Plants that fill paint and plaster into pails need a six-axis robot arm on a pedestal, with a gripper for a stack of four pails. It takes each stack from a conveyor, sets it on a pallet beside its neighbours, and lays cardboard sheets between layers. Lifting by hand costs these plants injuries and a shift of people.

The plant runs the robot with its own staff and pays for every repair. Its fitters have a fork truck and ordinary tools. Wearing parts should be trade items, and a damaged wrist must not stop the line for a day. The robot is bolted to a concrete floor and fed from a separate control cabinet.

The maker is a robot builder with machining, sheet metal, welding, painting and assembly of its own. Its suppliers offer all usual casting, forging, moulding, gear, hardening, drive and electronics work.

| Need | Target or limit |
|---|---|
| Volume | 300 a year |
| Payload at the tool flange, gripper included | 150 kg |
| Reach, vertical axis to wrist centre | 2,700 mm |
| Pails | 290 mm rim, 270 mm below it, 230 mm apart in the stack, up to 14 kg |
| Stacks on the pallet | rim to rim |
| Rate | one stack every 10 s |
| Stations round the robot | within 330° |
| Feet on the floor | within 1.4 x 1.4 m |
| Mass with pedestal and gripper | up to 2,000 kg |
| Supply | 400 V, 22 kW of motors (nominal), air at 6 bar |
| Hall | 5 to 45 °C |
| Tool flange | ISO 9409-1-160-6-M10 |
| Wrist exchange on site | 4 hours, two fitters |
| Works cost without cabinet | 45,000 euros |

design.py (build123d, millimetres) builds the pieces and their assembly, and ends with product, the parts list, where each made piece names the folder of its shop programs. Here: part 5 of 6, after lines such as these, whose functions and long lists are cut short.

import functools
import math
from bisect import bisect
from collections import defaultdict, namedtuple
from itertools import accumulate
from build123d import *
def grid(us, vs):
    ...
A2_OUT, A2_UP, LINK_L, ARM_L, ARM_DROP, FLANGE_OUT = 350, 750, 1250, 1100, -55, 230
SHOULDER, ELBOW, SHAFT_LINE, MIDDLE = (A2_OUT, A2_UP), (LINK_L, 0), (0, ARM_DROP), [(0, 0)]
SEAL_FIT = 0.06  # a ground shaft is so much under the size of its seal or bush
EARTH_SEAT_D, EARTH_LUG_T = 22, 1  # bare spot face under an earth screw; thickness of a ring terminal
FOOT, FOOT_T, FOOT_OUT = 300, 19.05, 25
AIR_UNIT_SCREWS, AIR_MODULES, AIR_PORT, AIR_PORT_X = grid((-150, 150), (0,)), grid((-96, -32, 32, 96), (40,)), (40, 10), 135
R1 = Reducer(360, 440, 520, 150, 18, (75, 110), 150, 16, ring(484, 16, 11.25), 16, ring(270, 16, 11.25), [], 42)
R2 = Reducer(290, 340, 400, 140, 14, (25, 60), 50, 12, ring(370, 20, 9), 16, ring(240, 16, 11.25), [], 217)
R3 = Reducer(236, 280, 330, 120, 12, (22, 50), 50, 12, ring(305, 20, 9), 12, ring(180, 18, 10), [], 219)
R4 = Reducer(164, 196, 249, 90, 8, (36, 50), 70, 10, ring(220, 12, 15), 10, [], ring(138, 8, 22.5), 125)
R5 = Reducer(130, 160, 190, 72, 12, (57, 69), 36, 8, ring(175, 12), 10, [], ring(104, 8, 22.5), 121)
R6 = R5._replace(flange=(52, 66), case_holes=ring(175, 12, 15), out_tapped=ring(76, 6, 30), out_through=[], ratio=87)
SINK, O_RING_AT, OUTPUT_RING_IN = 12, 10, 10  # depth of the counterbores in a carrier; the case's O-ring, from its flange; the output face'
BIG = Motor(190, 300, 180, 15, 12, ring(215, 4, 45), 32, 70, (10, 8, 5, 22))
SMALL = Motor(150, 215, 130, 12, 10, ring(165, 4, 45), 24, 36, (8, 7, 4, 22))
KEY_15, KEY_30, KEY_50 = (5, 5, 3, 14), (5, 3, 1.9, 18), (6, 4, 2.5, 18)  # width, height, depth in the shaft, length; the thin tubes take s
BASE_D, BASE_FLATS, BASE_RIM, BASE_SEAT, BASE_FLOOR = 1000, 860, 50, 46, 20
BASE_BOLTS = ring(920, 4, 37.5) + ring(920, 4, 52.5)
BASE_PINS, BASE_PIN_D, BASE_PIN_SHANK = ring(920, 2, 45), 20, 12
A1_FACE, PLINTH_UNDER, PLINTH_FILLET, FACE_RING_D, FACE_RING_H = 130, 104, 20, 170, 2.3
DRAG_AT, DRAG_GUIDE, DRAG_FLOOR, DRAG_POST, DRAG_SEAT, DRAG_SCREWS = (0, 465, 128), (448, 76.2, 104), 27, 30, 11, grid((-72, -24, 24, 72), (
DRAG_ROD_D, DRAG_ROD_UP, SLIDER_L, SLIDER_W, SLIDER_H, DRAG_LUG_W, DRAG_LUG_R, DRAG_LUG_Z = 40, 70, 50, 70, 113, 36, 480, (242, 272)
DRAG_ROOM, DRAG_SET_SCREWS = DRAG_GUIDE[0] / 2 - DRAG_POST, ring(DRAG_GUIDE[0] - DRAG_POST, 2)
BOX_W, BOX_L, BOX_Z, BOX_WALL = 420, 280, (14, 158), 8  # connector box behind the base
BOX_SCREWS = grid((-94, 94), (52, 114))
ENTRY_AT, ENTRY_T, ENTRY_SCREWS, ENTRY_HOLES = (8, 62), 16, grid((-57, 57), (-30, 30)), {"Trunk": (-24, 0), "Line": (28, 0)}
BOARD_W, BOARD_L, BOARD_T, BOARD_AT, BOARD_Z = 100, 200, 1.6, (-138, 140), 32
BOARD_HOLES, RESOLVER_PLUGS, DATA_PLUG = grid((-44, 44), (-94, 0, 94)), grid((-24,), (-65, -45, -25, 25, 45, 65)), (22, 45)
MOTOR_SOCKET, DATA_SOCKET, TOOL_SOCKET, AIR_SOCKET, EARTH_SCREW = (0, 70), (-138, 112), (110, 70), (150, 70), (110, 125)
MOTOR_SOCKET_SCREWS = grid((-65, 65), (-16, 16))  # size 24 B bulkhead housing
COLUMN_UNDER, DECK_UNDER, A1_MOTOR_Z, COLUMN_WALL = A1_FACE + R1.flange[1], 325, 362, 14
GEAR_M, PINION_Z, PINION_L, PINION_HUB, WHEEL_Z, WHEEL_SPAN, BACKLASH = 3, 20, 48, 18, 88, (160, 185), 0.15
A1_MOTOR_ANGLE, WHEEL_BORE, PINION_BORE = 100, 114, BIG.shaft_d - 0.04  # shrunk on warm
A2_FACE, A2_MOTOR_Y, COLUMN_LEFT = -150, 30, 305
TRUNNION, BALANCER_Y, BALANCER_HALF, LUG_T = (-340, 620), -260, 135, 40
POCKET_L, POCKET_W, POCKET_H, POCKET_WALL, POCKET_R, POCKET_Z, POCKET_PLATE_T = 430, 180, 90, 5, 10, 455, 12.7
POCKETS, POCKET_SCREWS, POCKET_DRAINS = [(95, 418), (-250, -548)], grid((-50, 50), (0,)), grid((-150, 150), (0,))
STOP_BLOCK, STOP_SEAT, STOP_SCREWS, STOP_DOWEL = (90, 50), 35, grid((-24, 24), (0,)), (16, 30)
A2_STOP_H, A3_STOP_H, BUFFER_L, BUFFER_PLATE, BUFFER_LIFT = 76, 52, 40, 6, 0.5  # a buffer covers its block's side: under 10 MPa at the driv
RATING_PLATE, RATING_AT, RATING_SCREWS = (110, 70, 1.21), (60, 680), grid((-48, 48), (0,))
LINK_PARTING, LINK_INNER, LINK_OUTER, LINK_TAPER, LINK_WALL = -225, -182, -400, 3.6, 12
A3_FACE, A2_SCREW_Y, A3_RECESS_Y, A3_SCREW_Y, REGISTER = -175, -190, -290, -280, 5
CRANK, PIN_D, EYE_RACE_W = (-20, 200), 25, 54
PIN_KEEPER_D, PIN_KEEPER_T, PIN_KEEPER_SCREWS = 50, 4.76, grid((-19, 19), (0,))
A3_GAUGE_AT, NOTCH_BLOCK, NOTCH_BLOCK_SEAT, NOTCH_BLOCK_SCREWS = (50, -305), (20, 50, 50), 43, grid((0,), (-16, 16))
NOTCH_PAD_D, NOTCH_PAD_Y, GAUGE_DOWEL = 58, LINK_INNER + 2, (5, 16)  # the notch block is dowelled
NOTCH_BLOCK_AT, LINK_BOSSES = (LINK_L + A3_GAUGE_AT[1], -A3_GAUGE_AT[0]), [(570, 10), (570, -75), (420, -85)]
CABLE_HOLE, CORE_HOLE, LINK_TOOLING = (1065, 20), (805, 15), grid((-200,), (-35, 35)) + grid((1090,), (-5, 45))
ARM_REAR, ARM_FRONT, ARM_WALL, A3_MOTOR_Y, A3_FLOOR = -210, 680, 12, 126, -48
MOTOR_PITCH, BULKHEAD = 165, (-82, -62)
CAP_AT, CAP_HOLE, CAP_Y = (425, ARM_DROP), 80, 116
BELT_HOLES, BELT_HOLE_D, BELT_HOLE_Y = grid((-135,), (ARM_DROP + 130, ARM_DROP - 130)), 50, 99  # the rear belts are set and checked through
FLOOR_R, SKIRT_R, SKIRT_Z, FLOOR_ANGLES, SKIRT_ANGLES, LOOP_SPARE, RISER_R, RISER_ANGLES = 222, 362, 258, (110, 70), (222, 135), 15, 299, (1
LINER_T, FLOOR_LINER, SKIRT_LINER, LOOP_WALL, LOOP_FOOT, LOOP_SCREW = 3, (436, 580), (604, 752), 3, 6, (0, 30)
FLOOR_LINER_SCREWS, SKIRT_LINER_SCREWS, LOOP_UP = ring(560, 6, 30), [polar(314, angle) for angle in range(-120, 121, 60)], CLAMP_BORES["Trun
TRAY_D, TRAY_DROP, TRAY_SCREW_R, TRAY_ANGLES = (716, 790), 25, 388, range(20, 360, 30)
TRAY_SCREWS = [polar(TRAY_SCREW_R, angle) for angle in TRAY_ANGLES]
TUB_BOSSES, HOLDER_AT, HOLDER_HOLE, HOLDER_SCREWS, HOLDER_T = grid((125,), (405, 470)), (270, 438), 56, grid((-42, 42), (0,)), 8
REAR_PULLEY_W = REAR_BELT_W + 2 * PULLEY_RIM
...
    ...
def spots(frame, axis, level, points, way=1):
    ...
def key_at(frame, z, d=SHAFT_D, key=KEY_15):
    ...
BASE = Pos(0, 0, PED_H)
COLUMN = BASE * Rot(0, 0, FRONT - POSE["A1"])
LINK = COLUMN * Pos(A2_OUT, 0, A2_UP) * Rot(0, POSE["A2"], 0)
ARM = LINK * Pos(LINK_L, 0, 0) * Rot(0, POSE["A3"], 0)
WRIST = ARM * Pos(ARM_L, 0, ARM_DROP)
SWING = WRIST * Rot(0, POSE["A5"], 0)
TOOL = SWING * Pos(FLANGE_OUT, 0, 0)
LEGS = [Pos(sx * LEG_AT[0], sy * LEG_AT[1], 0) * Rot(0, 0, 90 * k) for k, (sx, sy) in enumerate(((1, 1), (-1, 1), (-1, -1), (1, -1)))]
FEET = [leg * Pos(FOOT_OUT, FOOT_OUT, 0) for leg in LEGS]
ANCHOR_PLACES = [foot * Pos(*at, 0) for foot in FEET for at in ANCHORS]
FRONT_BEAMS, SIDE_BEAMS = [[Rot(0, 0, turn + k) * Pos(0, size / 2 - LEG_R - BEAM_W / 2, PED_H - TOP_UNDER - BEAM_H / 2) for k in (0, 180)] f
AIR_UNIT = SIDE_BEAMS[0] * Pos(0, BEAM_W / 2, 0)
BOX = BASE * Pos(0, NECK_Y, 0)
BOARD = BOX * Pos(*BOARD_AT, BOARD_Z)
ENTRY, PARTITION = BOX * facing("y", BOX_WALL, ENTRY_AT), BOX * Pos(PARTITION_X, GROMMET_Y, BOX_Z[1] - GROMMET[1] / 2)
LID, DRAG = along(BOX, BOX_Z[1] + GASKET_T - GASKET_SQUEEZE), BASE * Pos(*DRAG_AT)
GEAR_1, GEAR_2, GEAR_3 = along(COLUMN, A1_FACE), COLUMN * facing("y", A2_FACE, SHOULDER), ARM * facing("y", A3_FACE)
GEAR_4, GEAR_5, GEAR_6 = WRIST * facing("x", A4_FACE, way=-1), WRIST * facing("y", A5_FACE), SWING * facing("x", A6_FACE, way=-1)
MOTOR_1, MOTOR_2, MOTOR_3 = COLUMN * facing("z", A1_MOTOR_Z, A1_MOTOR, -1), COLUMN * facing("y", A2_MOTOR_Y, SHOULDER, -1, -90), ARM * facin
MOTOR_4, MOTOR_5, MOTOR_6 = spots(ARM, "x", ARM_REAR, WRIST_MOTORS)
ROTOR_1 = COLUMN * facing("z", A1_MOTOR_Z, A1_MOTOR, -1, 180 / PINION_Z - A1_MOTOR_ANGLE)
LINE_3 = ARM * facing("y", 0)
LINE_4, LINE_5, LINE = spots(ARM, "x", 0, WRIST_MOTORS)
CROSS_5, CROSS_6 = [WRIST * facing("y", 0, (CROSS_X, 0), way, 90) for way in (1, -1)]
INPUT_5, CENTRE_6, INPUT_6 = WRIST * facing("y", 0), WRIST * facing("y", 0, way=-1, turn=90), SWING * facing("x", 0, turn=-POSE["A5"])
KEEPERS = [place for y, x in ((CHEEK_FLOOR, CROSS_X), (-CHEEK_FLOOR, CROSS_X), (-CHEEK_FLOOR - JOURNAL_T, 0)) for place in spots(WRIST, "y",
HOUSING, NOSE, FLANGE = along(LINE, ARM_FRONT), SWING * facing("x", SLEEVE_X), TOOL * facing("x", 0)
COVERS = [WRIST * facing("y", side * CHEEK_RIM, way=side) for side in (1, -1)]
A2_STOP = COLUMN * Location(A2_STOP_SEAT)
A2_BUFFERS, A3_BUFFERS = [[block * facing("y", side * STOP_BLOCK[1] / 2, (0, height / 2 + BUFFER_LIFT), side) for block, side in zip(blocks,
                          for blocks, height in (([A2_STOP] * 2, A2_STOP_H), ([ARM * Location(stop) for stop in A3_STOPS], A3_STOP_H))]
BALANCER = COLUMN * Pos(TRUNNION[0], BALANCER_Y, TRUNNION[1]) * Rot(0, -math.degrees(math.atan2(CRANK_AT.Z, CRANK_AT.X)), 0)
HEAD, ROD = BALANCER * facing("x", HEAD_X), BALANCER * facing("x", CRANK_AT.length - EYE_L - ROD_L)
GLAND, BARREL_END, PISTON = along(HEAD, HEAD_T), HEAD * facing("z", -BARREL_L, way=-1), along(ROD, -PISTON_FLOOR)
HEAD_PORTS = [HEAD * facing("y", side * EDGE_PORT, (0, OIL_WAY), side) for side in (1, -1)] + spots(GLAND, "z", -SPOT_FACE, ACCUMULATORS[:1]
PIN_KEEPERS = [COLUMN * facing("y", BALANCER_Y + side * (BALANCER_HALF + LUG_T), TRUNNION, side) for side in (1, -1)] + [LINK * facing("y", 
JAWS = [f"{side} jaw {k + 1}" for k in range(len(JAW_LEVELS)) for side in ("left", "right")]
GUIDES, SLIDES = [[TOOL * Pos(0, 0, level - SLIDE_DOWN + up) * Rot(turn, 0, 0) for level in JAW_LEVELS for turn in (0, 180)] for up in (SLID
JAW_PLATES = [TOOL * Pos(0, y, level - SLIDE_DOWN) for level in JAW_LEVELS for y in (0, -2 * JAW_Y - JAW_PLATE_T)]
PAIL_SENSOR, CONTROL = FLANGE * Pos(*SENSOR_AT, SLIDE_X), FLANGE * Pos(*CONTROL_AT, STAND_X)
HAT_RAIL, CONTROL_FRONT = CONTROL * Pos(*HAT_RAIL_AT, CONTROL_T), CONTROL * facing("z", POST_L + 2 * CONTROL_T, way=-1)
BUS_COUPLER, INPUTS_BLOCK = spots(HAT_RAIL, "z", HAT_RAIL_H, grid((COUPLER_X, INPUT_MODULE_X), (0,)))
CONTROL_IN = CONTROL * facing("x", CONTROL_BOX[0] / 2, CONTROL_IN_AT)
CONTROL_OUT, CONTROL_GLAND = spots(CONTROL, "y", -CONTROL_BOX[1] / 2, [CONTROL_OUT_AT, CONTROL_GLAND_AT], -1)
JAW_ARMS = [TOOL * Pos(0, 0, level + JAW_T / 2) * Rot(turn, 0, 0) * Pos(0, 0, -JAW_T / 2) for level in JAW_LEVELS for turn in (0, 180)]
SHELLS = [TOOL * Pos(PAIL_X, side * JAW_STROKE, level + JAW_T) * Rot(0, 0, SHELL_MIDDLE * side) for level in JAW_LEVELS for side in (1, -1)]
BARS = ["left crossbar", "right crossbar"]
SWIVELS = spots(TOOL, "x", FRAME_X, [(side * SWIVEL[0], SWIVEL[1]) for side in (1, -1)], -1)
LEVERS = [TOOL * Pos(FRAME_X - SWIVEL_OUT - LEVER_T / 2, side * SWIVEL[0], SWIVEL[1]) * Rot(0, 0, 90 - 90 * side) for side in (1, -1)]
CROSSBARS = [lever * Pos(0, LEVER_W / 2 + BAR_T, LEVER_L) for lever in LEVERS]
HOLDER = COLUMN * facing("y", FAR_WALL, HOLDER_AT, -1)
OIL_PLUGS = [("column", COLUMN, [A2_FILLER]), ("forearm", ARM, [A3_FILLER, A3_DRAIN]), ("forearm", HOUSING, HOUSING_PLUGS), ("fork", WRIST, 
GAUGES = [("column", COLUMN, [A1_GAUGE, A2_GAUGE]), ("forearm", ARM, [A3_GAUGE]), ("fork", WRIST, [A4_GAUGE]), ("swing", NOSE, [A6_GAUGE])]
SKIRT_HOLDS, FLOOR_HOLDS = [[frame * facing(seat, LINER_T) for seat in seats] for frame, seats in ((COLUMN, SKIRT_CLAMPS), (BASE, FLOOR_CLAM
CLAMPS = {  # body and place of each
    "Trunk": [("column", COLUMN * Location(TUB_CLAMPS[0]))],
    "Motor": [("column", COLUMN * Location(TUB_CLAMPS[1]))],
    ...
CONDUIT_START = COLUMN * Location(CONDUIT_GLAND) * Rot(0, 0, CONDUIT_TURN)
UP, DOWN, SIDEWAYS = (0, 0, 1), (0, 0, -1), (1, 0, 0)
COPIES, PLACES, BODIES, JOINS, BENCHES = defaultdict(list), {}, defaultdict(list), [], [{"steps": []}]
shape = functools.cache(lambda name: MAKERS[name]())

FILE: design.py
def fit(name, body, places, come=UP, travel=150, out=0, unit=False, begins=(), ends=(), step=None, **joins):
    """Copies of a piece, shared out evenly among the bodies, each put from the way come in its own frame.
    out: before that they are brought in so far from the side. unit: they go in with the copies before. begins: groups that are built aside from here on; ends: (way, travel) of each group that is then complete.
    press, weld, glue ...: the pieces of the same body that each copy is joined to."""
    places, bodies = places if isinstance(places, list) else [places], body if isinstance(body, list) else [body]
    BENCHES.extend({"group": group, "steps": []} for group in begins)
    steps = BENCHES[-1]["steps"]
    for k, place in enumerate(places):
        copy, its_body = f"{name}-{len(COPIES[name]) + 1}", bodies[k * len(bodies) // len(places)]
        for kind, other in joins.items():
            mates = [c for c in COPIES[other] if c in BODIES[its_body]]
            JOINS.append([copy, min(mates, key=lambda c: (PLACES[c].position - place.position).length), kind])
        COPIES[name].append(copy)
        BODIES[its_body].append(copy)
        PLACES[copy] = place
        way = step[k] if isinstance(step, list) else step or {"from": heading(place, *come), "travel": travel}
        if out:
            aside = (place.position - sum((p.position for p in places), Vector()) / len(places)).normalized() * out
            way = {"path": [[round(travel * v, 3) for v in way["from"]], [round(v, 3) for v in aside]]}
        if unit or k and steps[-1] == {**steps[-1], **way}:
            steps[-1]["put"].append(copy)
        else:
            steps.append({"put": [copy], **way})
    for way, far in ends:
        group = BENCHES.pop()
        BENCHES[-1]["steps"] += [group, {"put": ["@" + group["group"]], "from": list(way), "travel": far}]
    return [place * shape(name) for place in places]


def screws(m, length, body, places, **words):
    name = f"Screw M{m}x{length}"
    bought(name, f"ISO4762 M{m}x{length}", "zinc steel", None, cap_screw, m, length)
    return fit(name, body, places, **{"travel": length + 2} | words)


def bearing(number, ring_name, body, place, seat, **words):
    """The outer ring, then the inner one, which goes in with it."""
    return fit(f"Bearing {number} {ring_name}", body, place, unit=ring_name == "inner", press=seat, **words)


def spacer(body, frame, a, b, bore=SHAFT_D, d=20, **words):
    """Fills a shaft from level a to b, between a gear or pulley and its bearing."""
    name = f"Spacer {bore}x{b - a:g}"
    bought(name, f"ground spacer sleeve {bore}x{d}x{b - a:g}", "steel", 0.006 * (d * d - bore * bore) * (b - a), sleeve, bore + 0.1, d, b - a)
    return fit(name, body, along(frame, a), **words)


def route(frame, *moves):
    return {"path": [heading(frame, *move) for move in moves]}


def through_fork(hole):
    """The way out of an A4 reducer screw: into the fork's groove, along it to the nearest bore, and out between the cheeks."""
    start, bore = Vector(hole), Vector(min(A4_ACCESS, key=lambda at: math.dist(at, hole)))
    middle = (start + bore).normalized() * start.length
    return route(GEAR_4, (0, 0, -36), *[middle - start, bore - middle] * (start != bore), (0, 0, -155), (0, math.copysign(200, bore.Y), 0))


def over_lugs(places):
    return [along(place, EARTH_LUG_T) for place in places]


def seated(rows):
    return map(list, zip(*[(body, frame * Location(seat)) for body, frame, seats in rows for seat in seats]))


def clamps(title):
    return map(list, zip(*CLAMPS[title]))


# Rubber rings are stretched on, and a belt slides on together with its flanged pulley
STRETCHED, THREADED = {"in_place": "opened"}, {"in_place": "threaded"}

# Screws are of class 10.9, those of the reducers and the tool flange 12.9; those of the wrist housing are tightened as 8.8. All get thread locker.
if __name__ == "__main__":
    assembly = Compound(children=[
        # pedestal, MAG welded
        *fit("Foot plate", "pedestal", FEET),  # Foot plate
        *fit("Leg", "pedestal", [along(leg, FOOT_T) for leg in LEGS], weld="Foot plate"),  # Leg
        *fit("Front beam", "pedestal", FRONT_BEAMS, travel=200),  # Front beam
        *fit("Side beam", "pedestal", SIDE_BEAMS, travel=200),  # Side beam
        *fit("Top plate", "pedestal", BASE),  # Top plate
        *fit("Floor anchor", "pedestal", ANCHOR_PLACES),  # Floor anchor
        *fit("Anchor washer", "pedestal", [along(place, FOOT_T) for place in ANCHOR_PLACES]),  # Anchor washer
        *fit("Nut M20", "pedestal", [along(place, FOOT_T + 3) for place in ANCHOR_PLACES]),  # Nut M20
        *fit("Base pin", "pedestal", BASE * facing("z", 0, BASE_PINS[0]), press="Top plate"),  # Base pin
        *fit("Flattened pin", "pedestal", BASE * facing("z", 0, BASE_PINS[1], turn=45), press="Top plate"),  # Flattened pin
        *fit("Air unit", "pedestal", AIR_UNIT, (0, 1, 0)),  # Air unit
        *fit("Air unit knob", "pedestal", spots(AIR_UNIT, "z", 50, AIR_MODULES[2:]), unit=True, press="Air unit"),  # Air unit knob
        *screws(6, 12, "pedestal", spots(AIR_UNIT, "y", 4, AIR_UNIT_SCREWS)),  # Screw M6x12
        # A1, built upside down
        *fit("Column", "column", COLUMN, begins=["A1"]),  # Column
        *fit("A1 reducer case", "column", GEAR_1, begins=["A1 reducer"]),  # A1 reducer case
        *fit("A1 reducer carrier", "pedestal", along(BASE, A1_FACE), unit=True),  # A1 reducer carrier
        *fit("A1 reducer input", "A1 gear", along(GEAR_1, 0, A1_MOTOR_ANGLE), unit=True),  # A1 reducer input
        *bearing("61826", "outer", "column", along(COLUMN, DECK_UNDER), "Column"),  # Bearing 61826 outer
        *bearing("61826", "inner", "A1 gear", along(COLUMN, DECK_UNDER), "A1 reducer input"),  # Bearing 61826 inner
        *fit("A1 sealing ring", "column", along(GEAR_1, R1.flange[1] + O_RING_AT), step=STRETCHED, ends=[(DOWN, 300)]),  # A1 sealing ring
        *screws(16, 60, "column", spots(GEAR_1, "z", R1.flange[0], R1.case_holes, -1)),  # Screw M16x60
        *fit("Skirt liner", "column", along(COLUMN, SKIRT_Z - LINER_T), DOWN),  # Skirt liner
        *screws(4, 12, "column", spots(COLUMN, "z", SKIRT_Z - LINER_T, SKIRT_LINER_SCREWS, -1)),  # Screw M4x12
        *fit("Loop clamp", "column", SKIRT_HOLDS),  # Loop clamp
        *screws(8, 20, "column", [place * Pos(*LOOP_SCREW, LOOP_FOOT) for place in SKIRT_HOLDS]),  # Screw M8x20
        *fit("Tray spacer", "column", spots(COLUMN, "z", COLUMN_UNDER, TRAY_SCREWS, -1), travel=30),  # Tray spacer
        *fit("Loop tray", "column", along(COLUMN, COLUMN_UNDER - TRAY_DROP - LINER_T), DOWN),  # Loop tray
        *screws(4, 35, "column", spots(COLUMN, "z", COLUMN_UNDER - TRAY_DROP - LINER_T, TRAY_SCREWS, -1)),  # Screw M4x35
        *fit("Base", "pedestal", BASE, begins=["base"]),  # Base
        *fit("Floor liner", "pedestal", along(BASE, BASE_FLOOR), travel=250),  # Floor liner
        *screws(4, 12, "pedestal", spots(BASE, "z", BASE_FLOOR + LINER_T, FLOOR_LINER_SCREWS)),  # Screw M4x12
        *fit("Loop clamp", "pedestal", FLOOR_HOLDS),  # Loop clamp
        *screws(8, 20, "pedestal", [place * Pos(*LOOP_SCREW, LOOP_FOOT) for place in FLOOR_HOLDS]),  # Screw M8x20
        *fit("Carrier sealing ring", "pedestal", along(BASE, A1_FACE - FACE_RING_H / 2)),  # Carrier sealing ring
        *fit("Oil plug", "pedestal", BASE * Location(A1_DRAIN), ends=[(DOWN, 200)]),  # Oil plug
        *screws(16, 50, "pedestal", spots(BASE, "z", PLINTH_UNDER, R1.out_tapped, -1), ends=[(UP, 200)]),  # Screw M16x50
        *fit("Base washer", "pedestal", spots(BASE, "z", BASE_SEAT, BASE_BOLTS), travel=40, out=300),  # Base washer
        *fit("Base bolt", "pedestal", spots(BASE, "z", BASE_SEAT + 4, BASE_BOLTS), travel=100, out=300),  # Base bolt
        *fit("Stop guide", "pedestal", DRAG, step=route(DRAG, (0, 0, 12), (0, 300, 0))),  # Stop guide
        *screws(16, 35, "pedestal", spots(DRAG, "z", DRAG_SEAT, DRAG_SCREWS)),  # Screw M16x35
        *fit("Stop slider", "A1 stop", DRAG, (0, 1, 0)),  # Stop slider
        *fit("Ring buffer", "pedestal", [DRAG * facing("x", side * DRAG_ROOM, (0, DRAG_ROD_UP), -side) for side in (1, -1)], SIDEWAYS),  # Ring buffer
        *fit("Stop rod", "pedestal", DRAG * facing("x", -DRAG_GUIDE[0] / 2, (0, DRAG_ROD_UP)), travel=360),  # Stop rod
        *fit("Set screw M8", "pedestal", spots(DRAG, "z", DRAG_ROD_UP + (DRAG_ROD_D - SEAL_FIT) / 2 + 16, DRAG_SET_SCREWS), travel=30),  # Set screw M8
        *fit("Main motor", "column", MOTOR_1, begins=["A1 motor"]),  # Main motor
        *fit("Main rotor", "A1 rotor", ROTOR_1, unit=True),  # Main rotor
        *fit("Motor sealing ring", "column", along(MOTOR_1, 0.75), step=STRETCHED),  # Motor sealing ring
        *fit("Pinion", "A1 rotor", along(ROTOR_1, BIG.shaft_l + 2 - PINION_L), press="Main rotor", ends=[(UP, 700)]),  # Pinion
        *screws(12, 30, "column", spots(MOTOR_1, "z", -BIG.flange_t, BIG.holes, -1)),  # Screw M12x30
        # A2
        *fit("A2 reducer case", "column", GEAR_2, begins=["A2 reducer"]),  # A2 reducer case
        *fit("A2 reducer carrier", "link arm", LINK * facing("y", A2_FACE), unit=True),  # A2 reducer carrier
        *fit("A2 reducer input", "A2 rotor", GEAR_2, unit=True),  # A2 reducer input
        *fit("A2 sealing ring", "column", along(GEAR_2, R2.flange[1] + O_RING_AT), step=STRETCHED, ends=[(heading(GEAR_2, *DOWN), 400)]),  # A2 sealing ring
        *screws(12, 55, "column", spots(GEAR_2, "z", R2.flange[0], R2.case_holes, -1)),  # Screw M12x55
        *fit("Main motor", "column", MOTOR_2, begins=["A2 motor"]),  # Main motor
        *fit("Main rotor", "A2 rotor", along(MOTOR_2, 0, 90), unit=True, press="A2 reducer input"),  # Main rotor
        *fit("Motor sealing ring", "column", along(MOTOR_2, 0.75), step=STRETCHED, ends=[(heading(MOTOR_2, *DOWN), 400)]),  # Motor sealing ring
        *fit("Carrier cap", "link arm", GEAR_2, DOWN, press="A2 reducer carrier"),  # Carrier cap
        *screws(12, 30, "column", spots(MOTOR_2, "z", -BIG.flange_t, BIG.holes, -1)),  # Screw M12x30
        *fit("Stop dowel", "column", along(A2_STOP, -STOP_DOWEL[1] / 2), press="Column"),  # Stop dowel
        *fit("Tall stop block", "column", A2_STOP),  # Tall stop block
        *screws(16, 60, "column", spots(A2_STOP, "z", STOP_SEAT, STOP_SCREWS)),  # Screw M16x60
        *fit("Tall buffer", "column", A2_BUFFERS, travel=30),  # Tall buffer
        *screws(8, 22, "column", [along(place, BUFFER_PLATE) for place in A2_BUFFERS], travel=60),  # Screw M8x22
        *fit("Link arm", "link arm", LINK, begins=["link arm"]),  # Link arm
        *fit("Pin keeper", "link arm", PIN_KEEPERS[3]),  # Pin keeper
        *screws(6, 16, "link arm", spots(PIN_KEEPERS[3], "z", PIN_KEEPER_T, PIN_KEEPER_SCREWS), ends=[(heading(LINK, 0, -1, 0), 300)]),  # Screw M6x16
        *screws(16, 65, "link arm", spots(LINK, "y", A2_SCREW_Y, R2.out_tapped, -1)),  # Screw M16x65
        *fit("Core plug", "link arm", LINK * facing("y", LINK_INNER, CORE_HOLE), snap="Link arm"),  # Core plug
        *fit("Gauge dowel", "link arm", LINK * facing("y", NOTCH_PAD_Y - GAUGE_DOWEL[1] / 2, NOTCH_BLOCK_AT), press="Link arm"),  # Gauge dowel
        *fit("Notch block", "link arm", LINK * facing("y", NOTCH_PAD_Y, NOTCH_BLOCK_AT)),  # Notch block
        *screws(6, 55, "link arm", spots(LINK, "y", NOTCH_PAD_Y + NOTCH_BLOCK_SEAT, shifted(NOTCH_BLOCK_SCREWS, NOTCH_BLOCK_AT))),  # Screw M6x55
        # counterbalance; it is pinned in empty, then evacuated and filled to 150 bar through its coupling
        *fit("Balancer head", "balancer", HEAD, begins=["counterbalance"]),  # Balancer head
        *fit("Balancer barrel", "balancer", HEAD, DOWN, weld="Balancer head"),  # Balancer barrel
        *fit("Rod gland", "balancer", GLAND, begins=["gland"]),  # Rod gland
        *fit("Rod seal", "balancer", along(GLAND, ROD_SEAL[0] + 1), step=STRETCHED),  # Rod seal
        *fit("Rod wiper", "balancer", along(GLAND, WIPER[0]), press="Rod gland"),  # Rod wiper
        *fit("Gland sealing ring", "balancer", along(GLAND, sum(GLAND_RING) / 2), step=STRETCHED, ends=[(heading(HEAD), 60)]),  # Gland sealing ring
        *screws(8, 30, "balancer", spots(GLAND, "z", GLAND_T, GLAND_SCREWS)),  # Screw M8x30
        *fit("Piston", "balancer rod", PISTON, begins=["piston"]),  # Piston
        *fit("Piston sealing ring", "balancer rod", along(PISTON, sum(PISTON_RING) / 2), step=STRETCHED),  # Piston sealing ring
        *fit("Piston rod", "balancer rod", ROD),  # Piston rod
        *fit("Piston washer", "balancer rod", along(PISTON, -PISTON_WASHER_T), DOWN),  # Piston washer
        *screws(20, 60, "balancer rod", spots(PISTON, "z", -PISTON_WASHER_T, MIDDLE, -1)),  # Screw M20x60
        *fit("Piston seal", "balancer rod", along(PISTON, PISTON_SEAL[0]), step=STRETCHED, ends=[(heading(ROD, *DOWN), 560)]),  # Piston seal
        *fit("Barrel cap", "balancer", BARREL_END),  # Barrel cap
        *screws(5, 20, "balancer", spots(BARREL_END, "z", BARREL_CAP_T, BARREL_SCREWS)),  # Screw M5x20
        *fit("Rod eye", "balancer rod", along(ROD, ROD_L)),  # Rod eye
        *fit("Eye race", "link arm", LINK * facing("y", BALANCER_Y, CRANK), unit=True),  # Eye race
        *fit("Bonded ring M20", "balancer", spots(HEAD, "z", SPOT_FACE, ACCUMULATORS, -1), travel=320),  # Bonded ring M20
        *fit("Accumulator", "balancer", spots(HEAD, "z", SPOT_FACE - BONDED_T, ACCUMULATORS, -1), travel=320),  # Accumulator
        *fit("Bonded ring M16", "balancer", HEAD_PORTS),  # Bonded ring M16
        *fit("Fill coupling", "balancer", along(HEAD_PORTS[1], BONDED_T)),  # Fill coupling
        *fit("Burst plug", "balancer", along(HEAD_PORTS[0], BONDED_T)),  # Burst plug
        *fit("Pressure gauge", "balancer", along(HEAD_PORTS[2], BONDED_T)),  # Pressure gauge
        *fit("Balancer housing", "balancer", BALANCER, (-1, 0, 0), 400),  # Balancer housing
        *screws(10, 55, "balancer", spots(HEAD, "z", HEAD_T, HEAD_SCREWS)),  # Screw M10x55
        *fit("Trunnion bush", "balancer", [BALANCER * facing("y", side * (BALANCER_HALF - 26.5), way=side) for side in (1, -1)], press="Balancer housing", ends=[(heading(COLUMN, -1, 0, 0.1), 900)]),  # Trunnion bush
        *fit("Trunnion pin", "column", [BALANCER * facing("y", side * (BALANCER_HALF - TRUNNION_JOURNAL), way=side) for side in (1, -1)], travel=100, press="Column"),  # Trunnion pin
        *fit("Grease nipple", "column", [along(place, -0.5) for place in PIN_KEEPERS[:2]], travel=40),  # Grease nipple
        *fit("Crank pin", "link arm", LINK * facing("y", CRANK_PIN[0], CRANK), DOWN, 250, press="Link arm"),  # Crank pin
        *fit("Pin keeper", ["column", "column", "link arm"], PIN_KEEPERS[:3], travel=60),  # Pin keeper
        *screws(6, 16, ["column", "column", "link arm"], [place for keeper in PIN_KEEPERS[:3] for place in spots(keeper, "z", PIN_KEEPER_T, PIN_KEEPER_SCREWS)], travel=60),  # Screw M6x16
        # A3
        *fit("Forearm", "forearm", ARM, begins=["forearm"]),  # Forearm
        *fit("Lip seal 32x47", "forearm", along(LINE_3, A3_FLOOR), DOWN, press="Forearm"),  # Lip seal 32x47
        *fit("A3 reducer case", "forearm", GEAR_3, begins=["A3 reducer"]),  # A3 reducer case
        *fit("A3 reducer carrier", "link arm", LINK * facing("y", A3_FACE, ELBOW), unit=True),  # A3 reducer carrier
        *fit("A3 reducer input", "A3 rotor", GEAR_3, unit=True),  # A3 reducer input
        *fit("A3 input shaft", "A3 rotor", along(LINE_3, A3_SHAFT[0]), begins=["A3 shaft"], press="A3 reducer input"),  # A3 input shaft
        *fit("Key 10x8", "A3 rotor", key_at(LINE_3, A3_SHAFT_KEYS[0], BIG.shaft_d, BIG.key), SIDEWAYS, ends=[(heading(LINE_3), 100)]),  # Key 10x8
        *fit("Carrier cap", "link arm", GEAR_3, DOWN, press="A3 reducer carrier"),  # Carrier cap
        *fit("A3 sealing ring", "forearm", along(GEAR_3, R3.flange[1] + O_RING_AT), step=STRETCHED, ends=[(heading(GEAR_3, *DOWN), 250)]),  # A3 sealing ring
        *screws(12, 50, "forearm", spots(GEAR_3, "z", R3.flange[0], R3.case_holes, -1)),  # Screw M12x50
        *fit("Key 10x8", "A3 rotor", key_at(LINE_3, A3_SHAFT_KEYS[1], BIG.shaft_d, BIG.key), step=route(LINE_3, (10, 0, 0), (0, 0, 200))),  # Key 10x8
        *fit("Elbow coupling", "A3 rotor", ARM * facing("y", A3_MOTOR_Y - 23, way=-1), DOWN, press="A3 input shaft"),  # Elbow coupling
        *fit("Elbow motor", "forearm", MOTOR_3, DOWN),  # Elbow motor

        *fit("Elbow rotor", "A3 rotor", along(MOTOR_3, 0, 180), unit=True, press="Elbow coupling"),  # Elbow rotor
        *screws(12, 35, "forearm", spots(MOTOR_3, "z", -BIG.flange_t, BIG.holes, -1)),  # Screw M12x35
        *fit("Stop dowel", "forearm", [ARM * facing(stop, -STOP_DOWEL[1] / 2) for stop in A3_STOPS], press="Forearm"),  # Stop dowel
        *fit("Stop block", "forearm", [ARM * Location(stop) for stop in A3_STOPS]),  # Stop block
        *screws(16, 60, "forearm", [place for stop in A3_STOPS for place in spots(ARM, stop, STOP_SEAT, STOP_SCREWS)]),  # Screw M16x60
        *fit("Buffer", "forearm", A3_BUFFERS, travel=30),  # Buffer
        *screws(8, 22, "forearm", [along(place, BUFFER_PLATE) for place in A3_BUFFERS], travel=60, ends=[(heading(LINE_3), 300)]),  # Screw M8x22
        *screws(12, 130, "link arm", spots(LINK, "y", A3_SCREW_Y, shifted(R3.out_tapped, ELBOW), -1)),  # Screw M12x130
        # the three long shafts are built up on a bench, and slide into the forearm from behind
        *fit("A5 drive tube", "A5 tube", along(LINE, A5_TUBE[0]), begins=["long shafts"]),  # A5 drive tube
        *fit("A6 drive shaft", "A6 rotor", along(LINE, A6_SHAFT[0]), travel=800),  # A6 drive shaft
        *bearing("6802", "outer", "A5 tube", along(LINE, A5_TUBE[0]), "A5 drive tube", come=DOWN),  # Bearing 6802 outer
        *bearing("6802", "inner", "A6 rotor", along(LINE, A5_TUBE[0]), "A6 drive shaft"),  # Bearing 6802 inner
        *bearing("6802", "outer", "A5 tube", along(LINE, A6_BODY[2]), "A5 drive tube"),  # Bearing 6802 outer
        *bearing("6802", "inner", "A6 rotor", along(LINE, A6_BODY[2]), "A6 drive shaft"),  # Bearing 6802 inner
        *fit("A4 drive tube", "A4 tube", along(LINE, A4_TUBE[0]), travel=800),  # A4 drive tube
        *bearing("61806", "outer", "A4 tube", along(LINE, A4_TUBE[0]), "A4 drive tube", come=DOWN),  # Bearing 61806 outer
        *bearing("61806", "inner", "A5 tube", along(LINE, A4_TUBE[0]), "A5 drive tube"),  # Bearing 61806 inner
        *bearing("61806", "outer", "A4 tube", along(LINE, A5_BODY[2]), "A4 drive tube"),  # Bearing 61806 outer
        *bearing("61806", "inner", "A5 tube", along(LINE, A5_BODY[2]), "A5 drive tube"),  # Bearing 61806 inner
        *fit("Bearing 61910 outer", "forearm", along(LINE, BULKHEAD[0]), DOWN),  # Bearing 61910 outer
        *bearing("61910", "inner", "A4 tube", along(LINE, BULKHEAD[0]), "A4 drive tube"),  # Bearing 61910 inner
        *spacer("A4 tube", LINE, A4_PULLEY_X + REAR_PULLEY_W, BULKHEAD[0], 50, 56, come=DOWN),  # Spacer 50x4
        *fit("Key 6x4", "A4 tube", [key_at(LINE, x, 50, KEY_50) for x in A4_TUBE_KEYS], SIDEWAYS),  # Key 6x4
        *fit("Rear pulley 50", "A4 tube", along(LINE, A4_PULLEY_X), DOWN, press="A4 drive tube"),  # Rear pulley 50
        *spacer("A5 tube", LINE, A5_PULLEY_X + REAR_PULLEY_W, A4_TUBE[0], 30, 33, come=DOWN),  # Spacer 30x2
        *spacer("A5 tube", LINE, A4_TUBE[1], A5_SLEEVE[1], 30, 33),  # Spacer 30x2
        *fit("Key 5x3", "A5 tube", [key_at(LINE, x, 30, KEY_30) for x in A5_TUBE_KEYS], SIDEWAYS),  # Key 5x3
        *fit("Rear pulley 30", "A5 tube", along(LINE, A5_PULLEY_X), DOWN, press="A5 drive tube"),  # Rear pulley 30
        *spacer("A6 rotor", LINE, A5_TUBE[1], A6_SLEEVE[1], d=17.5),  # Spacer 15x2
        *fit("Key 5x5", "A6 rotor", [key_at(LINE, x) for x in A6_SHAFT_KEYS], SIDEWAYS),  # Key 5x5
        *fit("Wrist coupling", "A6 rotor", along(LINE, COUPLING_X), DOWN, press="A6 drive shaft"),  # Wrist coupling
        *fit("A6 splined sleeve", "A6 rotor", along(LINE, A6_SLEEVE[1]), press="A6 drive shaft"),  # A6 splined sleeve
        *fit("A5 splined sleeve", "A5 tube", along(LINE, A5_SLEEVE[1]), press="A5 drive tube"),  # A5 splined sleeve
        *fit("A4 splined sleeve", "A4 tube", along(LINE, A4_SLEEVE[1]), press="A4 drive tube", ends=[(heading(LINE, *DOWN), 950)]),  # A4 splined sleeve
        *fit("Keeper washer", "forearm", spots(ARM, "x", BULKHEAD[0], BULKHEAD_KEEPERS, -1)),  # Keeper washer
        *screws(6, 16, "forearm", spots(ARM, "x", BULKHEAD[0] - KEEPER_T, BULKHEAD_KEEPERS, -1), travel=150),  # Screw M6x16
        *fit("Bearing 61812 outer", "forearm", along(LINE, HOUSING_BEARING_X)),  # Bearing 61812 outer
        *bearing("61812", "inner", "A4 tube", along(LINE, HOUSING_BEARING_X), "A4 splined sleeve"),  # Bearing 61812 inner
        # wrist housing
        *fit("Wrist housing", "forearm", HOUSING),  # Wrist housing
        *fit("Small washer M10", "forearm", spots(HOUSING, "z", HOUSING_SEAT, HOUSING_SCREWS)),  # Small washer M10
        *screws(10, 40, "forearm", spots(HOUSING, "z", HOUSING_SEAT + 1.6, HOUSING_SCREWS)),  # Screw M10x40
        *fit("Lip seal 52x68", "forearm", along(HOUSING, HOUSING_FLOOR - 8), press="Wrist housing"),  # Lip seal 52x68
        # wrist: cross shafts
        *fit("Wrist fork", "fork", WRIST, begins=["wrist"]),  # Wrist fork
        *fit("Stop pad", "fork", [WRIST * Location(seat) for seat in STOP_PADS]),  # Stop pad
        *fit("Keeper washer", "fork", [place for seat in STOP_PADS for place in spots(WRIST, seat, STOP_PAD[2], STOP_PAD_SCREWS)]),  # Keeper washer
        *screws(6, 20, "fork", [place for seat in STOP_PADS for place in spots(WRIST, seat, STOP_PAD[2] + KEEPER_T, STOP_PAD_SCREWS)]),  # Screw M6x20
        *fit("Large bevel gear", "A5 cross shaft", CROSS_5, step={"from": heading(WRIST, -1, 0, 0), "travel": 150}),  # Large bevel gear
        *fit("Small bevel gear", "A6 cross shaft", CROSS_6, step={"from": heading(WRIST, -1, 0, 0), "travel": 150}),  # Small bevel gear
        *fit("Cross shaft", "A5 cross shaft", along(CROSS_5, CROSS_SHAFT[0]), begins=["A5 cross shaft"], press="Large bevel gear"),  # Cross shaft
        *fit("Key 5x5", "A5 cross shaft", key_at(CROSS_5, CROSS_KEYS[0]), SIDEWAYS, ends=[(heading(CROSS_5), 150)]),  # Key 5x5
        *fit("Cross shaft", "A6 cross shaft", along(CROSS_6, CROSS_SHAFT[0]), begins=["A6 cross shaft"], press="Small bevel gear"),  # Cross shaft
        *fit("Key 5x5", "A6 cross shaft", key_at(CROSS_6, CROSS_KEYS[0]), SIDEWAYS, ends=[(heading(CROSS_6), 150)]),  # Key 5x5
        *spacer("A5 cross shaft", CROSS_5, BEVEL_LARGE.back, CROSS_BEARINGS[0], glue="Cross shaft"),  # Spacer 15x10
        *spacer("A6 cross shaft", CROSS_6, BEVEL_SMALL.back, CROSS_BEARINGS[0], glue="Cross shaft"),  # Spacer 15x26
        *fit("Lip seal 20x28", "fork", [along(cross, CROSS_BEARINGS[0] - 4.5) for cross in (CROSS_5, CROSS_6)], press="Wrist fork"),  # Lip seal 20x28
        *bearing("6202", "outer", "fork", along(CROSS_5, CROSS_BEARINGS[0]), "Wrist fork"),  # Bearing 6202 outer
        *bearing("6202", "inner", "A5 cross shaft", along(CROSS_5, CROSS_BEARINGS[0]), "Cross shaft"),  # Bearing 6202 inner
        *bearing("6202", "outer", "fork", along(CROSS_6, CROSS_BEARINGS[0]), "Wrist fork"),  # Bearing 6202 outer
        *bearing("6202", "inner", "A6 cross shaft", along(CROSS_6, CROSS_BEARINGS[0]), "Cross shaft"),  # Bearing 6202 inner
        *fit("Bearing spacer", "fork", [along(cross, CROSS_BEARINGS[0] + 11) for cross in (CROSS_5, CROSS_6)]),  # Bearing spacer
        *bearing("6202", "outer", "fork", along(CROSS_5, CROSS_BEARINGS[1]), "Wrist fork"),  # Bearing 6202 outer
        *bearing("6202", "inner", "A5 cross shaft", along(CROSS_5, CROSS_BEARINGS[1]), "Cross shaft"),  # Bearing 6202 inner
        *bearing("6202", "outer", "fork", along(CROSS_6, CROSS_BEARINGS[1]), "Wrist fork"),  # Bearing 6202 outer
        *bearing("6202", "inner", "A6 cross shaft", along(CROSS_6, CROSS_BEARINGS[1]), "Cross shaft"),  # Bearing 6202 inner
        # wrist: the three stub shafts and the A4 reducer; what is pressed on goes on from the near end
        *fit("Bearing plate", "fork", WRIST * facing("x", A4_FACE), begins=["A5 stub"]),  # Bearing plate
        *bearing("6006", "outer", "fork", along(LINE, A5_STUB[1]), "Bearing plate"),  # Bearing 6006 outer
        *fit("Bearing 6006 inner", "A5 stub", along(LINE, A5_STUB[1]), unit=True),  # Bearing 6006 inner
        *fit("A5 stub tube", "A5 stub", along(LINE, A5_SPLINE.start), DOWN, press="Bearing 6006 inner"),  # A5 stub tube
        *fit("Lip seal 18x24", "A5 stub", along(LINE, A5_STUB[2] - A5_STUB_BORES[3]), press="A5 stub tube"),  # Lip seal 18x24
        *spacer("A5 stub", LINE, ARM_L + A4_FACE + 10, ARM_L + CROSS_X - BEVEL_TUBE.back, 30, 33),  # Spacer 30x2
        *fit("Key 5x3", "A5 stub", key_at(LINE, A5_STUB_KEY, 30, KEY_30), SIDEWAYS),  # Key 5x3
        *fit("Tube bevel gear", "A5 stub", WRIST * facing("x", CROSS_X, way=-1), DOWN, press="A5 stub tube"),  # Tube bevel gear
        *fit("A6 stub shaft", "A6 stub", along(LINE, A6_SPLINE.start), begins=["A6 stub"]),  # A6 stub shaft
        *bearing("6202", "outer", "A5 stub", along(LINE, A6_STUB[1]), "Tube bevel gear"),  # Bearing 6202 outer
        *bearing("6202", "inner", "A6 stub", along(LINE, A6_STUB[1]), "A6 stub shaft"),  # Bearing 6202 inner
        *spacer("A6 stub", LINE, A6_STUB[1] + 11, ARM_L + CROSS_X - BEVEL_SMALL.back, d=17.5),  # Spacer 15x2
        *fit("Key 5x5", "A6 stub", key_at(LINE, A6_STUB_KEY), SIDEWAYS),  # Key 5x5
        *fit("Small bevel gear", "A6 stub", WRIST * facing("x", CROSS_X, way=-1), DOWN, press="A6 stub shaft", ends=[(heading(LINE), 300), (heading(LINE, *DOWN), 150)]),  # Small bevel gear
        *bearing("6702", "outer", "A5 stub", along(LINE, A5_SPLINE.start), "A5 stub tube", come=DOWN),  # Bearing 6702 outer
        *bearing("6702", "inner", "A6 stub", along(LINE, A5_SPLINE.start), "A6 stub shaft"),  # Bearing 6702 inner
        *fit("A4 reducer case", "forearm", GEAR_4, begins=["A4 reducer"]),  # A4 reducer case
        *fit("A4 reducer carrier", "fork", GEAR_4, unit=True),  # A4 reducer carrier
        *fit("A4 reducer input", "A4 stub", GEAR_4, unit=True),  # A4 reducer input
        *fit("A4 stub tube", "A4 stub", along(LINE, A4_SPLINE.start), begins=["A4 stub"], press="A4 reducer input"),  # A4 stub tube
        *fit("Lip seal 32x42", "A4 stub", along(LINE, A4_STUB[2] - A4_STUB_BORES[3]), press="A4 stub tube"),  # Lip seal 32x42
        *fit("Key 6x4", "A4 stub", key_at(LINE, A4_STUB_KEY, 50, KEY_50), SIDEWAYS, ends=[(heading(LINE, *DOWN), 200)]),  # Key 6x4
        *fit("A4 sealing ring", "forearm", along(GEAR_4, R4.flange[1] + O_RING_AT), step=STRETCHED),  # A4 sealing ring
        *fit("A4 output ring", "fork", along(GEAR_4, 0.75), DOWN, ends=[(heading(GEAR_4), 350)]),  # A4 output ring
        *screws(10, 100, "fork", spots(GEAR_4, "z", R4.length - SINK, R4.out_through)),  # Screw M10x100
        *bearing("6706", "outer", "A4 stub", along(LINE, A4_SPLINE.start), "A4 stub tube", come=DOWN),  # Bearing 6706 outer
        *bearing("6706", "inner", "A5 stub", along(LINE, A4_SPLINE.start), "A5 stub tube"),  # Bearing 6706 inner
        # wrist: swing body, A5 and A6
        *fit("Swing body", "swing", SWING, begins=["swing body"]),  # Swing body
        *fit("Lip seal 20x28", "swing", along(CENTRE_6, SWING_BEARING - 4.5), press="Swing body"),  # Lip seal 20x28
        *bearing("6202", "outer", "swing", along(CENTRE_6, SWING_BEARING), "Swing body"),  # Bearing 6202 outer
        *fit("Bearing 6202 inner", "A6 centre shaft", along(CENTRE_6, SWING_BEARING), unit=True),  # Bearing 6202 inner
        *bearing("6010", "outer", "swing", along(CENTRE_6, SWING_HALF - 16), "Swing body"),  # Bearing 6010 outer
        *fit("Bearing 6010 inner", "fork", along(CENTRE_6, SWING_HALF - 16), unit=True, ends=[(heading(WRIST, 1, 0, 0), 250)]),  # Bearing 6010 inner
        *fit("Swing journal", "fork", WRIST * facing("y", -CHEEK_FLOOR), DOWN, press="Bearing 6010 inner"),  # Swing journal
        *screws(8, 22, "fork", spots(WRIST, "y", -CHEEK_FLOOR - JOURNAL_T, SUPPORT_SCREWS, -1)),  # Screw M8x22
        *fit("Cross shaft", "A6 centre shaft", along(CENTRE_6, CROSS_SHAFT[0]), begins=["A6 centre shaft"], press="Bearing 6202 inner"),  # Cross shaft
        *fit("Key 5x5", "A6 centre shaft", key_at(CENTRE_6, CROSS_KEYS[0]), SIDEWAYS),  # Key 5x5
        *fit("Small bevel gear", "A6 centre shaft", CENTRE_6, DOWN, press="Cross shaft"),  # Small bevel gear
        *spacer("A6 centre shaft", CENTRE_6, BEVEL_SMALL.back, SWING_BEARING, glue="Cross shaft", ends=[(heading(INPUT_5), 350)]),  # Spacer 15x10
        *spacer("A6 centre shaft", CENTRE_6, SWING_BEARING + 11, CHEEK_FLOOR + JOURNAL_T - 11),  # Spacer 15x58
        *bearing("6202", "outer", "fork", along(CENTRE_6, CHEEK_FLOOR + JOURNAL_T - 11), "Swing journal"),  # Bearing 6202 outer
        *bearing("6202", "inner", "A6 centre shaft", along(CENTRE_6, CHEEK_FLOOR + JOURNAL_T - 11), "Cross shaft"),  # Bearing 6202 inner
        *fit("Small bevel gear", "A6 input", INPUT_6, step={"from": heading(INPUT_5), "travel": 200}),  # Small bevel gear
        *fit("A6 input shaft", "A6 input", along(INPUT_6, A6_INPUT[0]), begins=["A6 input"], press="Small bevel gear"),  # A6 input shaft
        *fit("Key 5x5", "A6 input", key_at(INPUT_6, A6_INPUT_KEYS[0]), SIDEWAYS, ends=[(heading(INPUT_6), 200)]),  # Key 5x5
        *spacer("A6 input", INPUT_6, BEVEL_SMALL.back, SWING_BEARING, travel=200),  # Spacer 15x10
        *bearing("6202", "outer", "swing", along(INPUT_6, SWING_BEARING), "Swing body", travel=200),  # Bearing 6202 outer
        *bearing("6202", "inner", "A6 input", along(INPUT_6, SWING_BEARING), "A6 input shaft"),  # Bearing 6202 inner
        *spacer("A6 input", INPUT_6, SWING_BEARING + 11, A6_FACE - R6.length),  # Spacer 15x75
        *fit("Key 5x5", "A6 input", key_at(INPUT_6, A6_INPUT_KEYS[1]), SIDEWAYS),  # Key 5x5
        *fit("A5 reducer case", "fork", GEAR_5, begins=["A5 reducer"]),  # A5 reducer case
        *fit("A5 reducer carrier", "swing", SWING * facing("y", A5_FACE), unit=True),  # A5 reducer carrier
        *fit("A5 reducer input", "A5 input", GEAR_5, unit=True),  # A5 reducer input
        *fit("A5 output ring", "swing", along(GEAR_5, 0.75), DOWN, ends=[(heading(GEAR_5), 150)]),  # A5 output ring
        *screws(10, 80, "swing", spots(SWING, "y", A5_FACE + R5.length - SINK, R5.out_through)),  # Screw M10x80
        *fit("A5 input shaft", "A5 input", along(INPUT_5, A5_INPUT[0]), begins=["A5 input"], press="A5 reducer input"),  # A5 input shaft
        *fit("Key 5x5", "A5 input", key_at(INPUT_5, A5_INPUT_KEYS[0]), SIDEWAYS, ends=[(heading(INPUT_5), 100)]),  # Key 5x5
        *fit("Case sealing ring", "fork", along(GEAR_5, R5.flange[1] + 0.75), step=STRETCHED),  # Case sealing ring
        *fit("Input cover", "fork", along(GEAR_5, R5.flange[1])),  # Input cover
        *fit("Lip seal 15x24", "fork", along(GEAR_5, R5.flange[1] + INPUT_COVER_HUB - 5), press="Input cover"),  # Lip seal 15x24
        *fit("Washer M8", "fork", spots(GEAR_5, "z", R5.flange[1] + INPUT_COVER_T, R5.case_holes)),  # Washer M8
        *screws(8, 35, "fork", spots(GEAR_5, "z", R5.flange[1] + INPUT_COVER_T + 1.6, R5.case_holes)),  # Screw M8x35
        *fit("Key 5x5", "A5 input", key_at(INPUT_5, A5_INPUT_KEYS[1]), SIDEWAYS, 40),  # Key 5x5
        *fit("A6 reducer case", "swing", GEAR_6, begins=["A6 reducer"]),  # A6 reducer case
        *fit("A6 reducer carrier", "flange", GEAR_6, unit=True),  # A6 reducer carrier
        *fit("A6 reducer input", "A6 input", INPUT_6 * facing("z", A6_FACE, way=-1), unit=True, press="A6 input shaft"),  # A6 reducer input
        *fit("Case sealing ring", "swing", along(GEAR_6, R6.flange[1] + 0.75), step=STRETCHED, ends=[(heading(GEAR_6, *DOWN), 150)]),  # Case sealing ring
        *fit("Nose sleeve", "swing", NOSE),  # Nose sleeve
        *screws(8, 35, "swing", spots(GEAR_6, "z", R6.flange[0] - SLEEVE_T, R6.case_holes, -1)),  # Screw M8x35
        *fit("Tool flange", "flange", FLANGE),  # Tool flange
        *screws(10, 30, "flange", spots(FLANGE, "z", FLANGE_SEAT, R6.out_tapped)),  # Screw M10x30
        # wrist: belts and covers
        *fit("Gauge cartridge", "fork", WRIST * Location(A5_GAUGE)),  # Gauge cartridge
        *fit("Keeper washer", "fork", KEEPERS),  # Keeper washer
        *screws(6, 12, "fork", [along(place, KEEPER_T) for place in KEEPERS]),  # Screw M6x12
        *fit("Cheek roller", "fork", [WRIST * facing("y", side * (CHEEK_FLOOR + 3), CHEEK_ROLLER, side) for side in (1, -1)]),  # Cheek roller
        *fit("Key 5x5", ["A5 cross shaft", "A6 cross shaft", "A6 centre shaft"], [key_at(line, CROSS_KEYS[1]) for line in (CROSS_5, CROSS_6, CENTRE_6)], SIDEWAYS),  # Key 5x5
        *fit("Cheek pulley", ["A5 cross shaft", "A6 cross shaft"], [along(line, CHEEK_PULLEY_Y) for line in (CROSS_5, CROSS_6)], press="Cross shaft"),  # Cheek pulley
        *fit("Plain cheek pulley", "A6 centre shaft", along(CENTRE_6, CHEEK_PULLEY_Y), press="Cross shaft"),  # Plain cheek pulley
        *fit("Plain cheek pulley", "A5 input", along(INPUT_5, CHEEK_PULLEY_Y), press="A5 input shaft"),  # Plain cheek pulley
        *fit("Cheek belt", "fork", [along(cross, CHEEK_PULLEY_Y, -90) for cross in (CROSS_5, CROSS_6)], step=THREADED),  # Cheek belt
        *fit("Cheek cover", "fork", COVERS),  # Cheek cover
        *fit("Gauge cap", "fork", [cover * Pos(*A5_GAUGE_AT, GAUGE_CAP_SEAT) for cover in COVERS], snap="Cheek cover"),  # Gauge cap
        *screws(6, 20, "fork", [place for cover in COVERS for place in spots(cover, "z", COVER_SEAT, COVER_SCREWS)], ends=[(heading(LINE), 200)]),  # Screw M6x20
        *screws(10, 35, "forearm", spots(GEAR_4, "z", R4.flange[0], A4_SCREWS, -1), step=[through_fork(at) for at in A4_SCREWS]),  # Screw M10x35
        # wrist motors
        *fit("A4 roller", "forearm", ARM * facing("x", BULKHEAD[0] - 2, REAR_ROLLERS[0], -1), step=route(ARM, (-16, 0, 0), (0, -30, 0), (-200, 0, 0))),  # A4 roller
        *fit("A5 roller", "forearm", ARM * facing("x", BULKHEAD[0] - 2, REAR_ROLLERS[1], -1), step=route(ARM, (-16, 0, 0), (0, -30, 0), (-200, 0, 0))),  # A5 roller
        *fit("Bearing 3202 outer", "forearm", [along(line, BULKHEAD[0]) for line in (LINE_4, LINE_5)], DOWN, press="Forearm"),  # Bearing 3202 outer
        *fit("Bearing 3202 inner", ["A4 rotor", "A5 rotor"], [along(line, BULKHEAD[0]) for line in (LINE_4, LINE_5)], unit=True),  # Bearing 3202 inner
        *fit("Pulley shaft", "A4 rotor", along(LINE_4, PULLEY_SHAFT[0]), begins=["A4 pulley shaft"], press="Bearing 3202 inner"),  # Pulley shaft
        *fit("Key 5x5", "A4 rotor", [key_at(LINE_4, z) for z in (A6_SHAFT_KEYS[0], A4_TUBE_KEYS[0])], SIDEWAYS),  # Key 5x5
        *fit("Rear pulley 15", "A4 rotor", along(LINE_4, A4_PULLEY_X), press="Pulley shaft", ends=[(heading(LINE, *DOWN), 200)]),  # Rear pulley 15
        *fit("Pulley shaft", "A5 rotor", along(LINE_5, PULLEY_SHAFT[0]), begins=["A5 pulley shaft"], press="Bearing 3202 inner"),  # Pulley shaft
        *fit("Key 5x5", "A5 rotor", [key_at(LINE_5, z) for z in (A6_SHAFT_KEYS[0], A5_TUBE_KEYS[0])], SIDEWAYS),  # Key 5x5
        *fit("Rear pulley 15", "A5 rotor", along(LINE_5, A5_PULLEY_X), press="Pulley shaft", ends=[(heading(LINE, *DOWN), 200)]),  # Rear pulley 15
        *fit("Rear belt", "forearm", [along(LINE, A4_PULLEY_X, 90), along(LINE, A5_PULLEY_X, -90)], step=THREADED),  # Rear belt
        *fit("Wrist coupling", ["A4 rotor", "A5 rotor"], [along(line, COUPLING_X) for line in (LINE_4, LINE_5)], DOWN, press="Pulley shaft"),  # Wrist coupling
        *fit("Wrist motor", "forearm", [MOTOR_4, MOTOR_5, MOTOR_6], DOWN),  # Wrist motor
        *fit("Wrist rotor", ["A4 rotor", "A5 rotor", "A6 rotor"], [MOTOR_4, MOTOR_5, MOTOR_6], unit=True, press="Wrist coupling"),  # Wrist rotor
        *screws(10, 30, "forearm", [place for motor in (MOTOR_4, MOTOR_5, MOTOR_6) for place in spots(motor, "z", -SMALL.flange_t, SMALL.holes, -1)]),  # Screw M10x30
        # fittings
        *fit("Oil plug", "column", COLUMN * Location(A1_FILLER), step=route(COLUMN, (0, 0, 420), (-500, 0, 0))),  # Oil plug
        *fit("Oil plug", "column", COLUMN * Location(A2_DRAIN), step=route(COLUMN, (0, 120, 0), (0, 0, 30), (0, 300, 0))),  # Oil plug
        *fit("Oil plug", *seated(OIL_PLUGS), travel=30),  # Oil plug
        *fit("Gauge cartridge", *seated(GAUGES), travel=30),  # Gauge cartridge
        *fit("Rating plate", "column", COLUMN * facing("y", COLUMN_LEFT, RATING_AT)),  # Rating plate
        *screws(3, 8, "column", spots(COLUMN, "y", COLUMN_LEFT + RATING_PLATE[2], shifted(RATING_SCREWS, RATING_AT))),  # Screw M3x8
        *fit("Fork pocket", "column", spots(COLUMN, "z", POCKET_Z, POCKETS), travel=20, out=400),  # Fork pocket
        *fit("Pocket plate", "column", spots(COLUMN, "z", POCKET_Z + POCKET_WALL, POCKETS), SIDEWAYS, 320),  # Pocket plate
        *screws(16, 50, "column", [place for at in POCKETS for place in spots(COLUMN, "z", POCKET_Z + POCKET_WALL + POCKET_PLATE_T, shifted(POCKET_SCREWS, at))]),  # Screw M16x50
        *fit("Connector box", "pedestal", BOX, (0, 1, 0)),  # Connector box
        *screws(8, 22, "pedestal", spots(BOX, "y", BOX_WALL, BOX_SCREWS)),  # Screw M8x22
        *fit("Cable entry", "pedestal", ENTRY, step=route(BOX, (0, 30, 0), (0, 0, 150))),  # Cable entry
        *screws(4, 22, "pedestal", spots(ENTRY, "z", ENTRY_T, ENTRY_SCREWS)),  # Screw M4x22
        *fit("Screen grommet", "pedestal", PARTITION),  # Screen grommet
        *fit("Resolver board", "pedestal", BOARD),  # Resolver board
        *screws(3, 8, "pedestal", spots(BOARD, "z", BOARD_T, BOARD_HOLES)),  # Screw M3x8
        *fit("Motor socket", "pedestal", BOX * facing("y", BOX_L, MOTOR_SOCKET)),  # Motor socket
        *screws(4, 12, "pedestal", spots(BOX, "y", BOX_L + 5, shifted(MOTOR_SOCKET_SCREWS, MOTOR_SOCKET))),  # Screw M4x12
        *screws(6, 8, "pedestal", BOX * facing("y", BOX_L - BOX_WALL - 0.8, EARTH_SCREW, -1)),  # Screw M6x8
        *fit("Panel socket", "pedestal", spots(BOX, "y", BOX_L, [DATA_SOCKET, TOOL_SOCKET])),  # Panel socket
        *fit("Air inlet", "pedestal", BOX * facing("y", BOX_L, AIR_SOCKET)),  # Air inlet
        # gripper
        *fit("Tool pin", "flange", spots(FLANGE, "z", 0, TOOL_PIN), press="Tool flange"),  # Tool pin
        *fit("Adapter disc", "flange", FLANGE),  # Adapter disc
        *fit("Adapter plate", "flange", along(FLANGE, ADAPTER_T)),  # Adapter plate
        *fit("Washer M10", "flange", spots(FLANGE, "z", FRAME_X, TOOL_SCREWS)),  # Washer M10
        *screws(10, 65, "flange", spots(FLANGE, "z", FRAME_X + 2, TOOL_SCREWS)),  # Screw M10x65
        *fit("Back plate", "flange", along(FLANGE, BACK_X), begins=["gripper"]),  # Back plate
        *fit("Jaw rail", "flange", GUIDES, SIDEWAYS),  # Jaw rail
        *screws(6, 22, "flange", [place for guide in GUIDES for place in spots(guide, "x", GUIDE_SEAT, GUIDE_SCREWS)]),  # Screw M6x22
        *fit("Jaw carriage", JAWS, GUIDES, (0, 1, 0)),  # Jaw carriage
        *fit("Jaw carrier", JAWS, GUIDES, SIDEWAYS),  # Jaw carrier
        *screws(6, 35, JAWS, [place for guide in GUIDES for place in spots(guide, "x", CARRIAGE_X + CARRIER_T, CARRIAGE_SCREWS)]),  # Screw M6x35
        *fit("Pail sensor", "flange", PAIL_SENSOR),  # Pail sensor
        *screws(3, 30, "flange", spots(PAIL_SENSOR, "z", SENSOR[2], SENSOR_SCREWS)),  # Screw M3x30
        *fit("Upright", "flange", [TOOL * Pos(FRAME_X + UPRIGHT_X / 2, side * UPRIGHT_Y, 0) for side in (1, -1)], (-1, 0, 0)),  # Upright
        *fit("Frame spacer", "flange", spots(FLANGE, "z", FRAME_X, FRAME_BOLTS), DOWN),  # Frame spacer
        *fit("Box stand", "flange", FLANGE * facing("z", STAND_X, way=-1, turn=180), DOWN, 200),  # Box stand
        *fit("Outrigger", "flange", along(FLANGE, FRAME_X), DOWN),  # Outrigger
        *screws(8, 110, "flange", spots(FLANGE, "z", STAND_X, STAND_BOLTS)),  # Screw M8x110
        *screws(8, 110, "flange", spots(FLANGE, "z", BACK_X + BACK_T, OUTRIGGER_BOLTS)),  # Screw M8x110
        *fit("Jaw cylinder", "flange", SLIDES, SIDEWAYS),  # Jaw cylinder
        *fit("Jaw rod", JAWS, SLIDES, unit=True),  # Jaw rod
        *screws(6, 55, "flange", [place for slide in SLIDES for place in spots(slide, "x", CYLINDER_SEAT, CYLINDER_SCREWS)]),  # Screw M6x55
        *fit("Washer M8", "flange", spots(FLANGE, "z", FRAME_X, STAND_BOLTS, -1), travel=30),  # Washer M8
        *fit("Nut M8", "flange", spots(FLANGE, "z", FRAME_X - 1.6, STAND_BOLTS, -1) + spots(FLANGE, "z", FRAME_X - OUTRIGGER_T, OUTRIGGER_BOLTS, -1), travel=30, ends=[(heading(FLANGE), 200)]),  # Nut M8
        *screws(8, 120, "flange", spots(FLANGE, "z", BACK_X + BACK_T, ADAPTER_BOLTS)),  # Screw M8x120
        *fit("Nut M8", "flange", spots(FLANGE, "z", ADAPTER_T, ADAPTER_BOLTS, -1), travel=30),  # Nut M8
        *fit("Control box", "flange", CONTROL),  # Control box
        *fit("Hat rail", "flange", HAT_RAIL),  # Hat rail
        *screws(4, 12, "flange", spots(HAT_RAIL, "z", 1, HAT_RAIL_SCREWS)),  # Screw M4x12
        *fit("Bus socket", "flange", [CONTROL_IN, CONTROL_OUT], travel=30),  # Bus socket
        *fit("Lock nut M16", "flange", [place * facing("z", -CONTROL_T, way=-1) for place in (CONTROL_IN, CONTROL_OUT)], step=[route(CONTROL, aside, (0, 0, 100)) for aside in ((-12, 0, 0), (0, 12, 0))]),  # Lock nut M16
        *fit("Line gland", "flange", CONTROL_GLAND, travel=30),  # Line gland
        *fit("Lock nut M24", "flange", CONTROL_GLAND * facing("z", -CONTROL_T, way=-1), step=route(CONTROL, (0, 16, 0), (0, 0, 100))),  # Lock nut M24
        *fit("Lid post", "flange", spots(CONTROL, "z", CONTROL_T, CONTROL_SCREWS)),  # Lid post
        *screws(6, 16, "flange", spots(CONTROL, "z", -STAND_T, CONTROL_SCREWS, -1)),  # Screw M6x16
        *fit("Bus coupler", "flange", BUS_COUPLER, snap="Hat rail"),  # Bus coupler
        *fit("Input module", "flange", INPUTS_BLOCK, snap="Hat rail"),  # Input module
        *fit("Jaw plate", JAWS, JAW_PLATES, step=[route(slide, (0, 150, 0)) for slide in SLIDES]),  # Jaw plate
        *screws(10, 40, JAWS, [place for guide in GUIDES for place in spots(guide, "y", JAW_Y + JAW_PLATE_T, CARRIER_SCREWS)]),  # Screw M10x40
        *screws(8, 30, JAWS, [slide * facing("y", JAW_Y + JAW_PLATE_T, JAW_ROD) for slide in SLIDES]),  # Screw M8x30

        *fit("Jaw plug", JAWS, [TOOL * Pos(0, 0, level - SLIDE_DOWN) * facing("y", side * (JAW_Y + JAW_PLATE_T), JAW_HOLE, side) for level in JAW_LEVELS for side in (1, -1)], travel=60, snap="Jaw plate"),  # Jaw plug
        *fit("Jaw arm", JAWS, JAW_ARMS, (0, 1, 0), begins=["jaws"]),  # Jaw arm
        *fit("Jaw shell", JAWS, SHELLS, (-1, 0, 0), 60, weld="Jaw arm"),  # Jaw shell
        *fit("Jaw lining", JAWS, SHELLS, (-1, 0, 0), 60, glue="Jaw shell", ends=[(heading(FLANGE), 300)]),  # Jaw lining
        *screws(8, 25, JAWS, [TOOL * Pos(x, side * y, level + JAW_T) for level in JAW_LEVELS for side in (1, -1) for x, y in JAW_SCREWS]),  # Screw M8x25
        *fit("Valve terminal", "flange", TOOL, (0, 1, 0)),  # Valve terminal
        *fit("Valve solenoid", "flange", [along(TOOL, z) for z in VALVE_ROWS], unit=True),  # Valve solenoid
        *screws(6, 16, "flange", spots(TOOL, "y", STAND_Y - STAND_T, VALVE_SCREWS, -1)),  # Screw M6x16
        *fit("Swivel drive", "flange", SWIVELS, DOWN),  # Swivel drive
        *fit("Swivel flange", BARS, SWIVELS, unit=True),  # Swivel flange
        *screws(6, 25, "flange", [place for swivel in SWIVELS for place in spots(swivel, "z", OUTRIGGER_T, SWIVEL_SCREWS)]),  # Screw M6x25
        *fit("Swivel lever", BARS, LEVERS, step={"from": heading(FLANGE, *DOWN), "travel": 60}),  # Swivel lever
        *screws(6, 25, BARS, [place for swivel in SWIVELS for place in spots(swivel, "z", SWIVEL_OUT + LEVER_T, LEVER_SCREWS)]),  # Screw M6x25
        *fit("Crossbar", BARS, CROSSBARS),  # Crossbar
        *screws(6, 16, BARS, [place for bar in CROSSBARS for place in spots(bar, "y", 0, grid((0,), BAR_SCREW_Z))]),  # Screw M6x16
        *fit("Suction cup", BARS, [place for bar in CROSSBARS for place in spots(bar, "z", 0, CUPS)]),  # Suction cup
        *fit("Nut M12", BARS, [place for bar in CROSSBARS for place in spots(bar, "z", -BAR_T, CUPS, -1)], travel=40),  # Nut M12
        # clamps of the harnesses
        *fit("Arm cap", "forearm", ARM * facing("y", CAP_Y, CAP_AT), snap="Forearm"),  # Arm cap
        *fit("Belt cap", "forearm", spots(ARM, "y", BELT_HOLE_Y, BELT_HOLES), snap="Forearm"),  # Belt cap
        *fit("Conduit holder", "column", HOLDER, travel=60),  # Conduit holder
        *screws(6, 20, "column", spots(HOLDER, "z", HOLDER_T, HOLDER_SCREWS)),  # Screw M6x20
        *fit("Conduit gland", "column", CONDUIT_START),  # Conduit gland
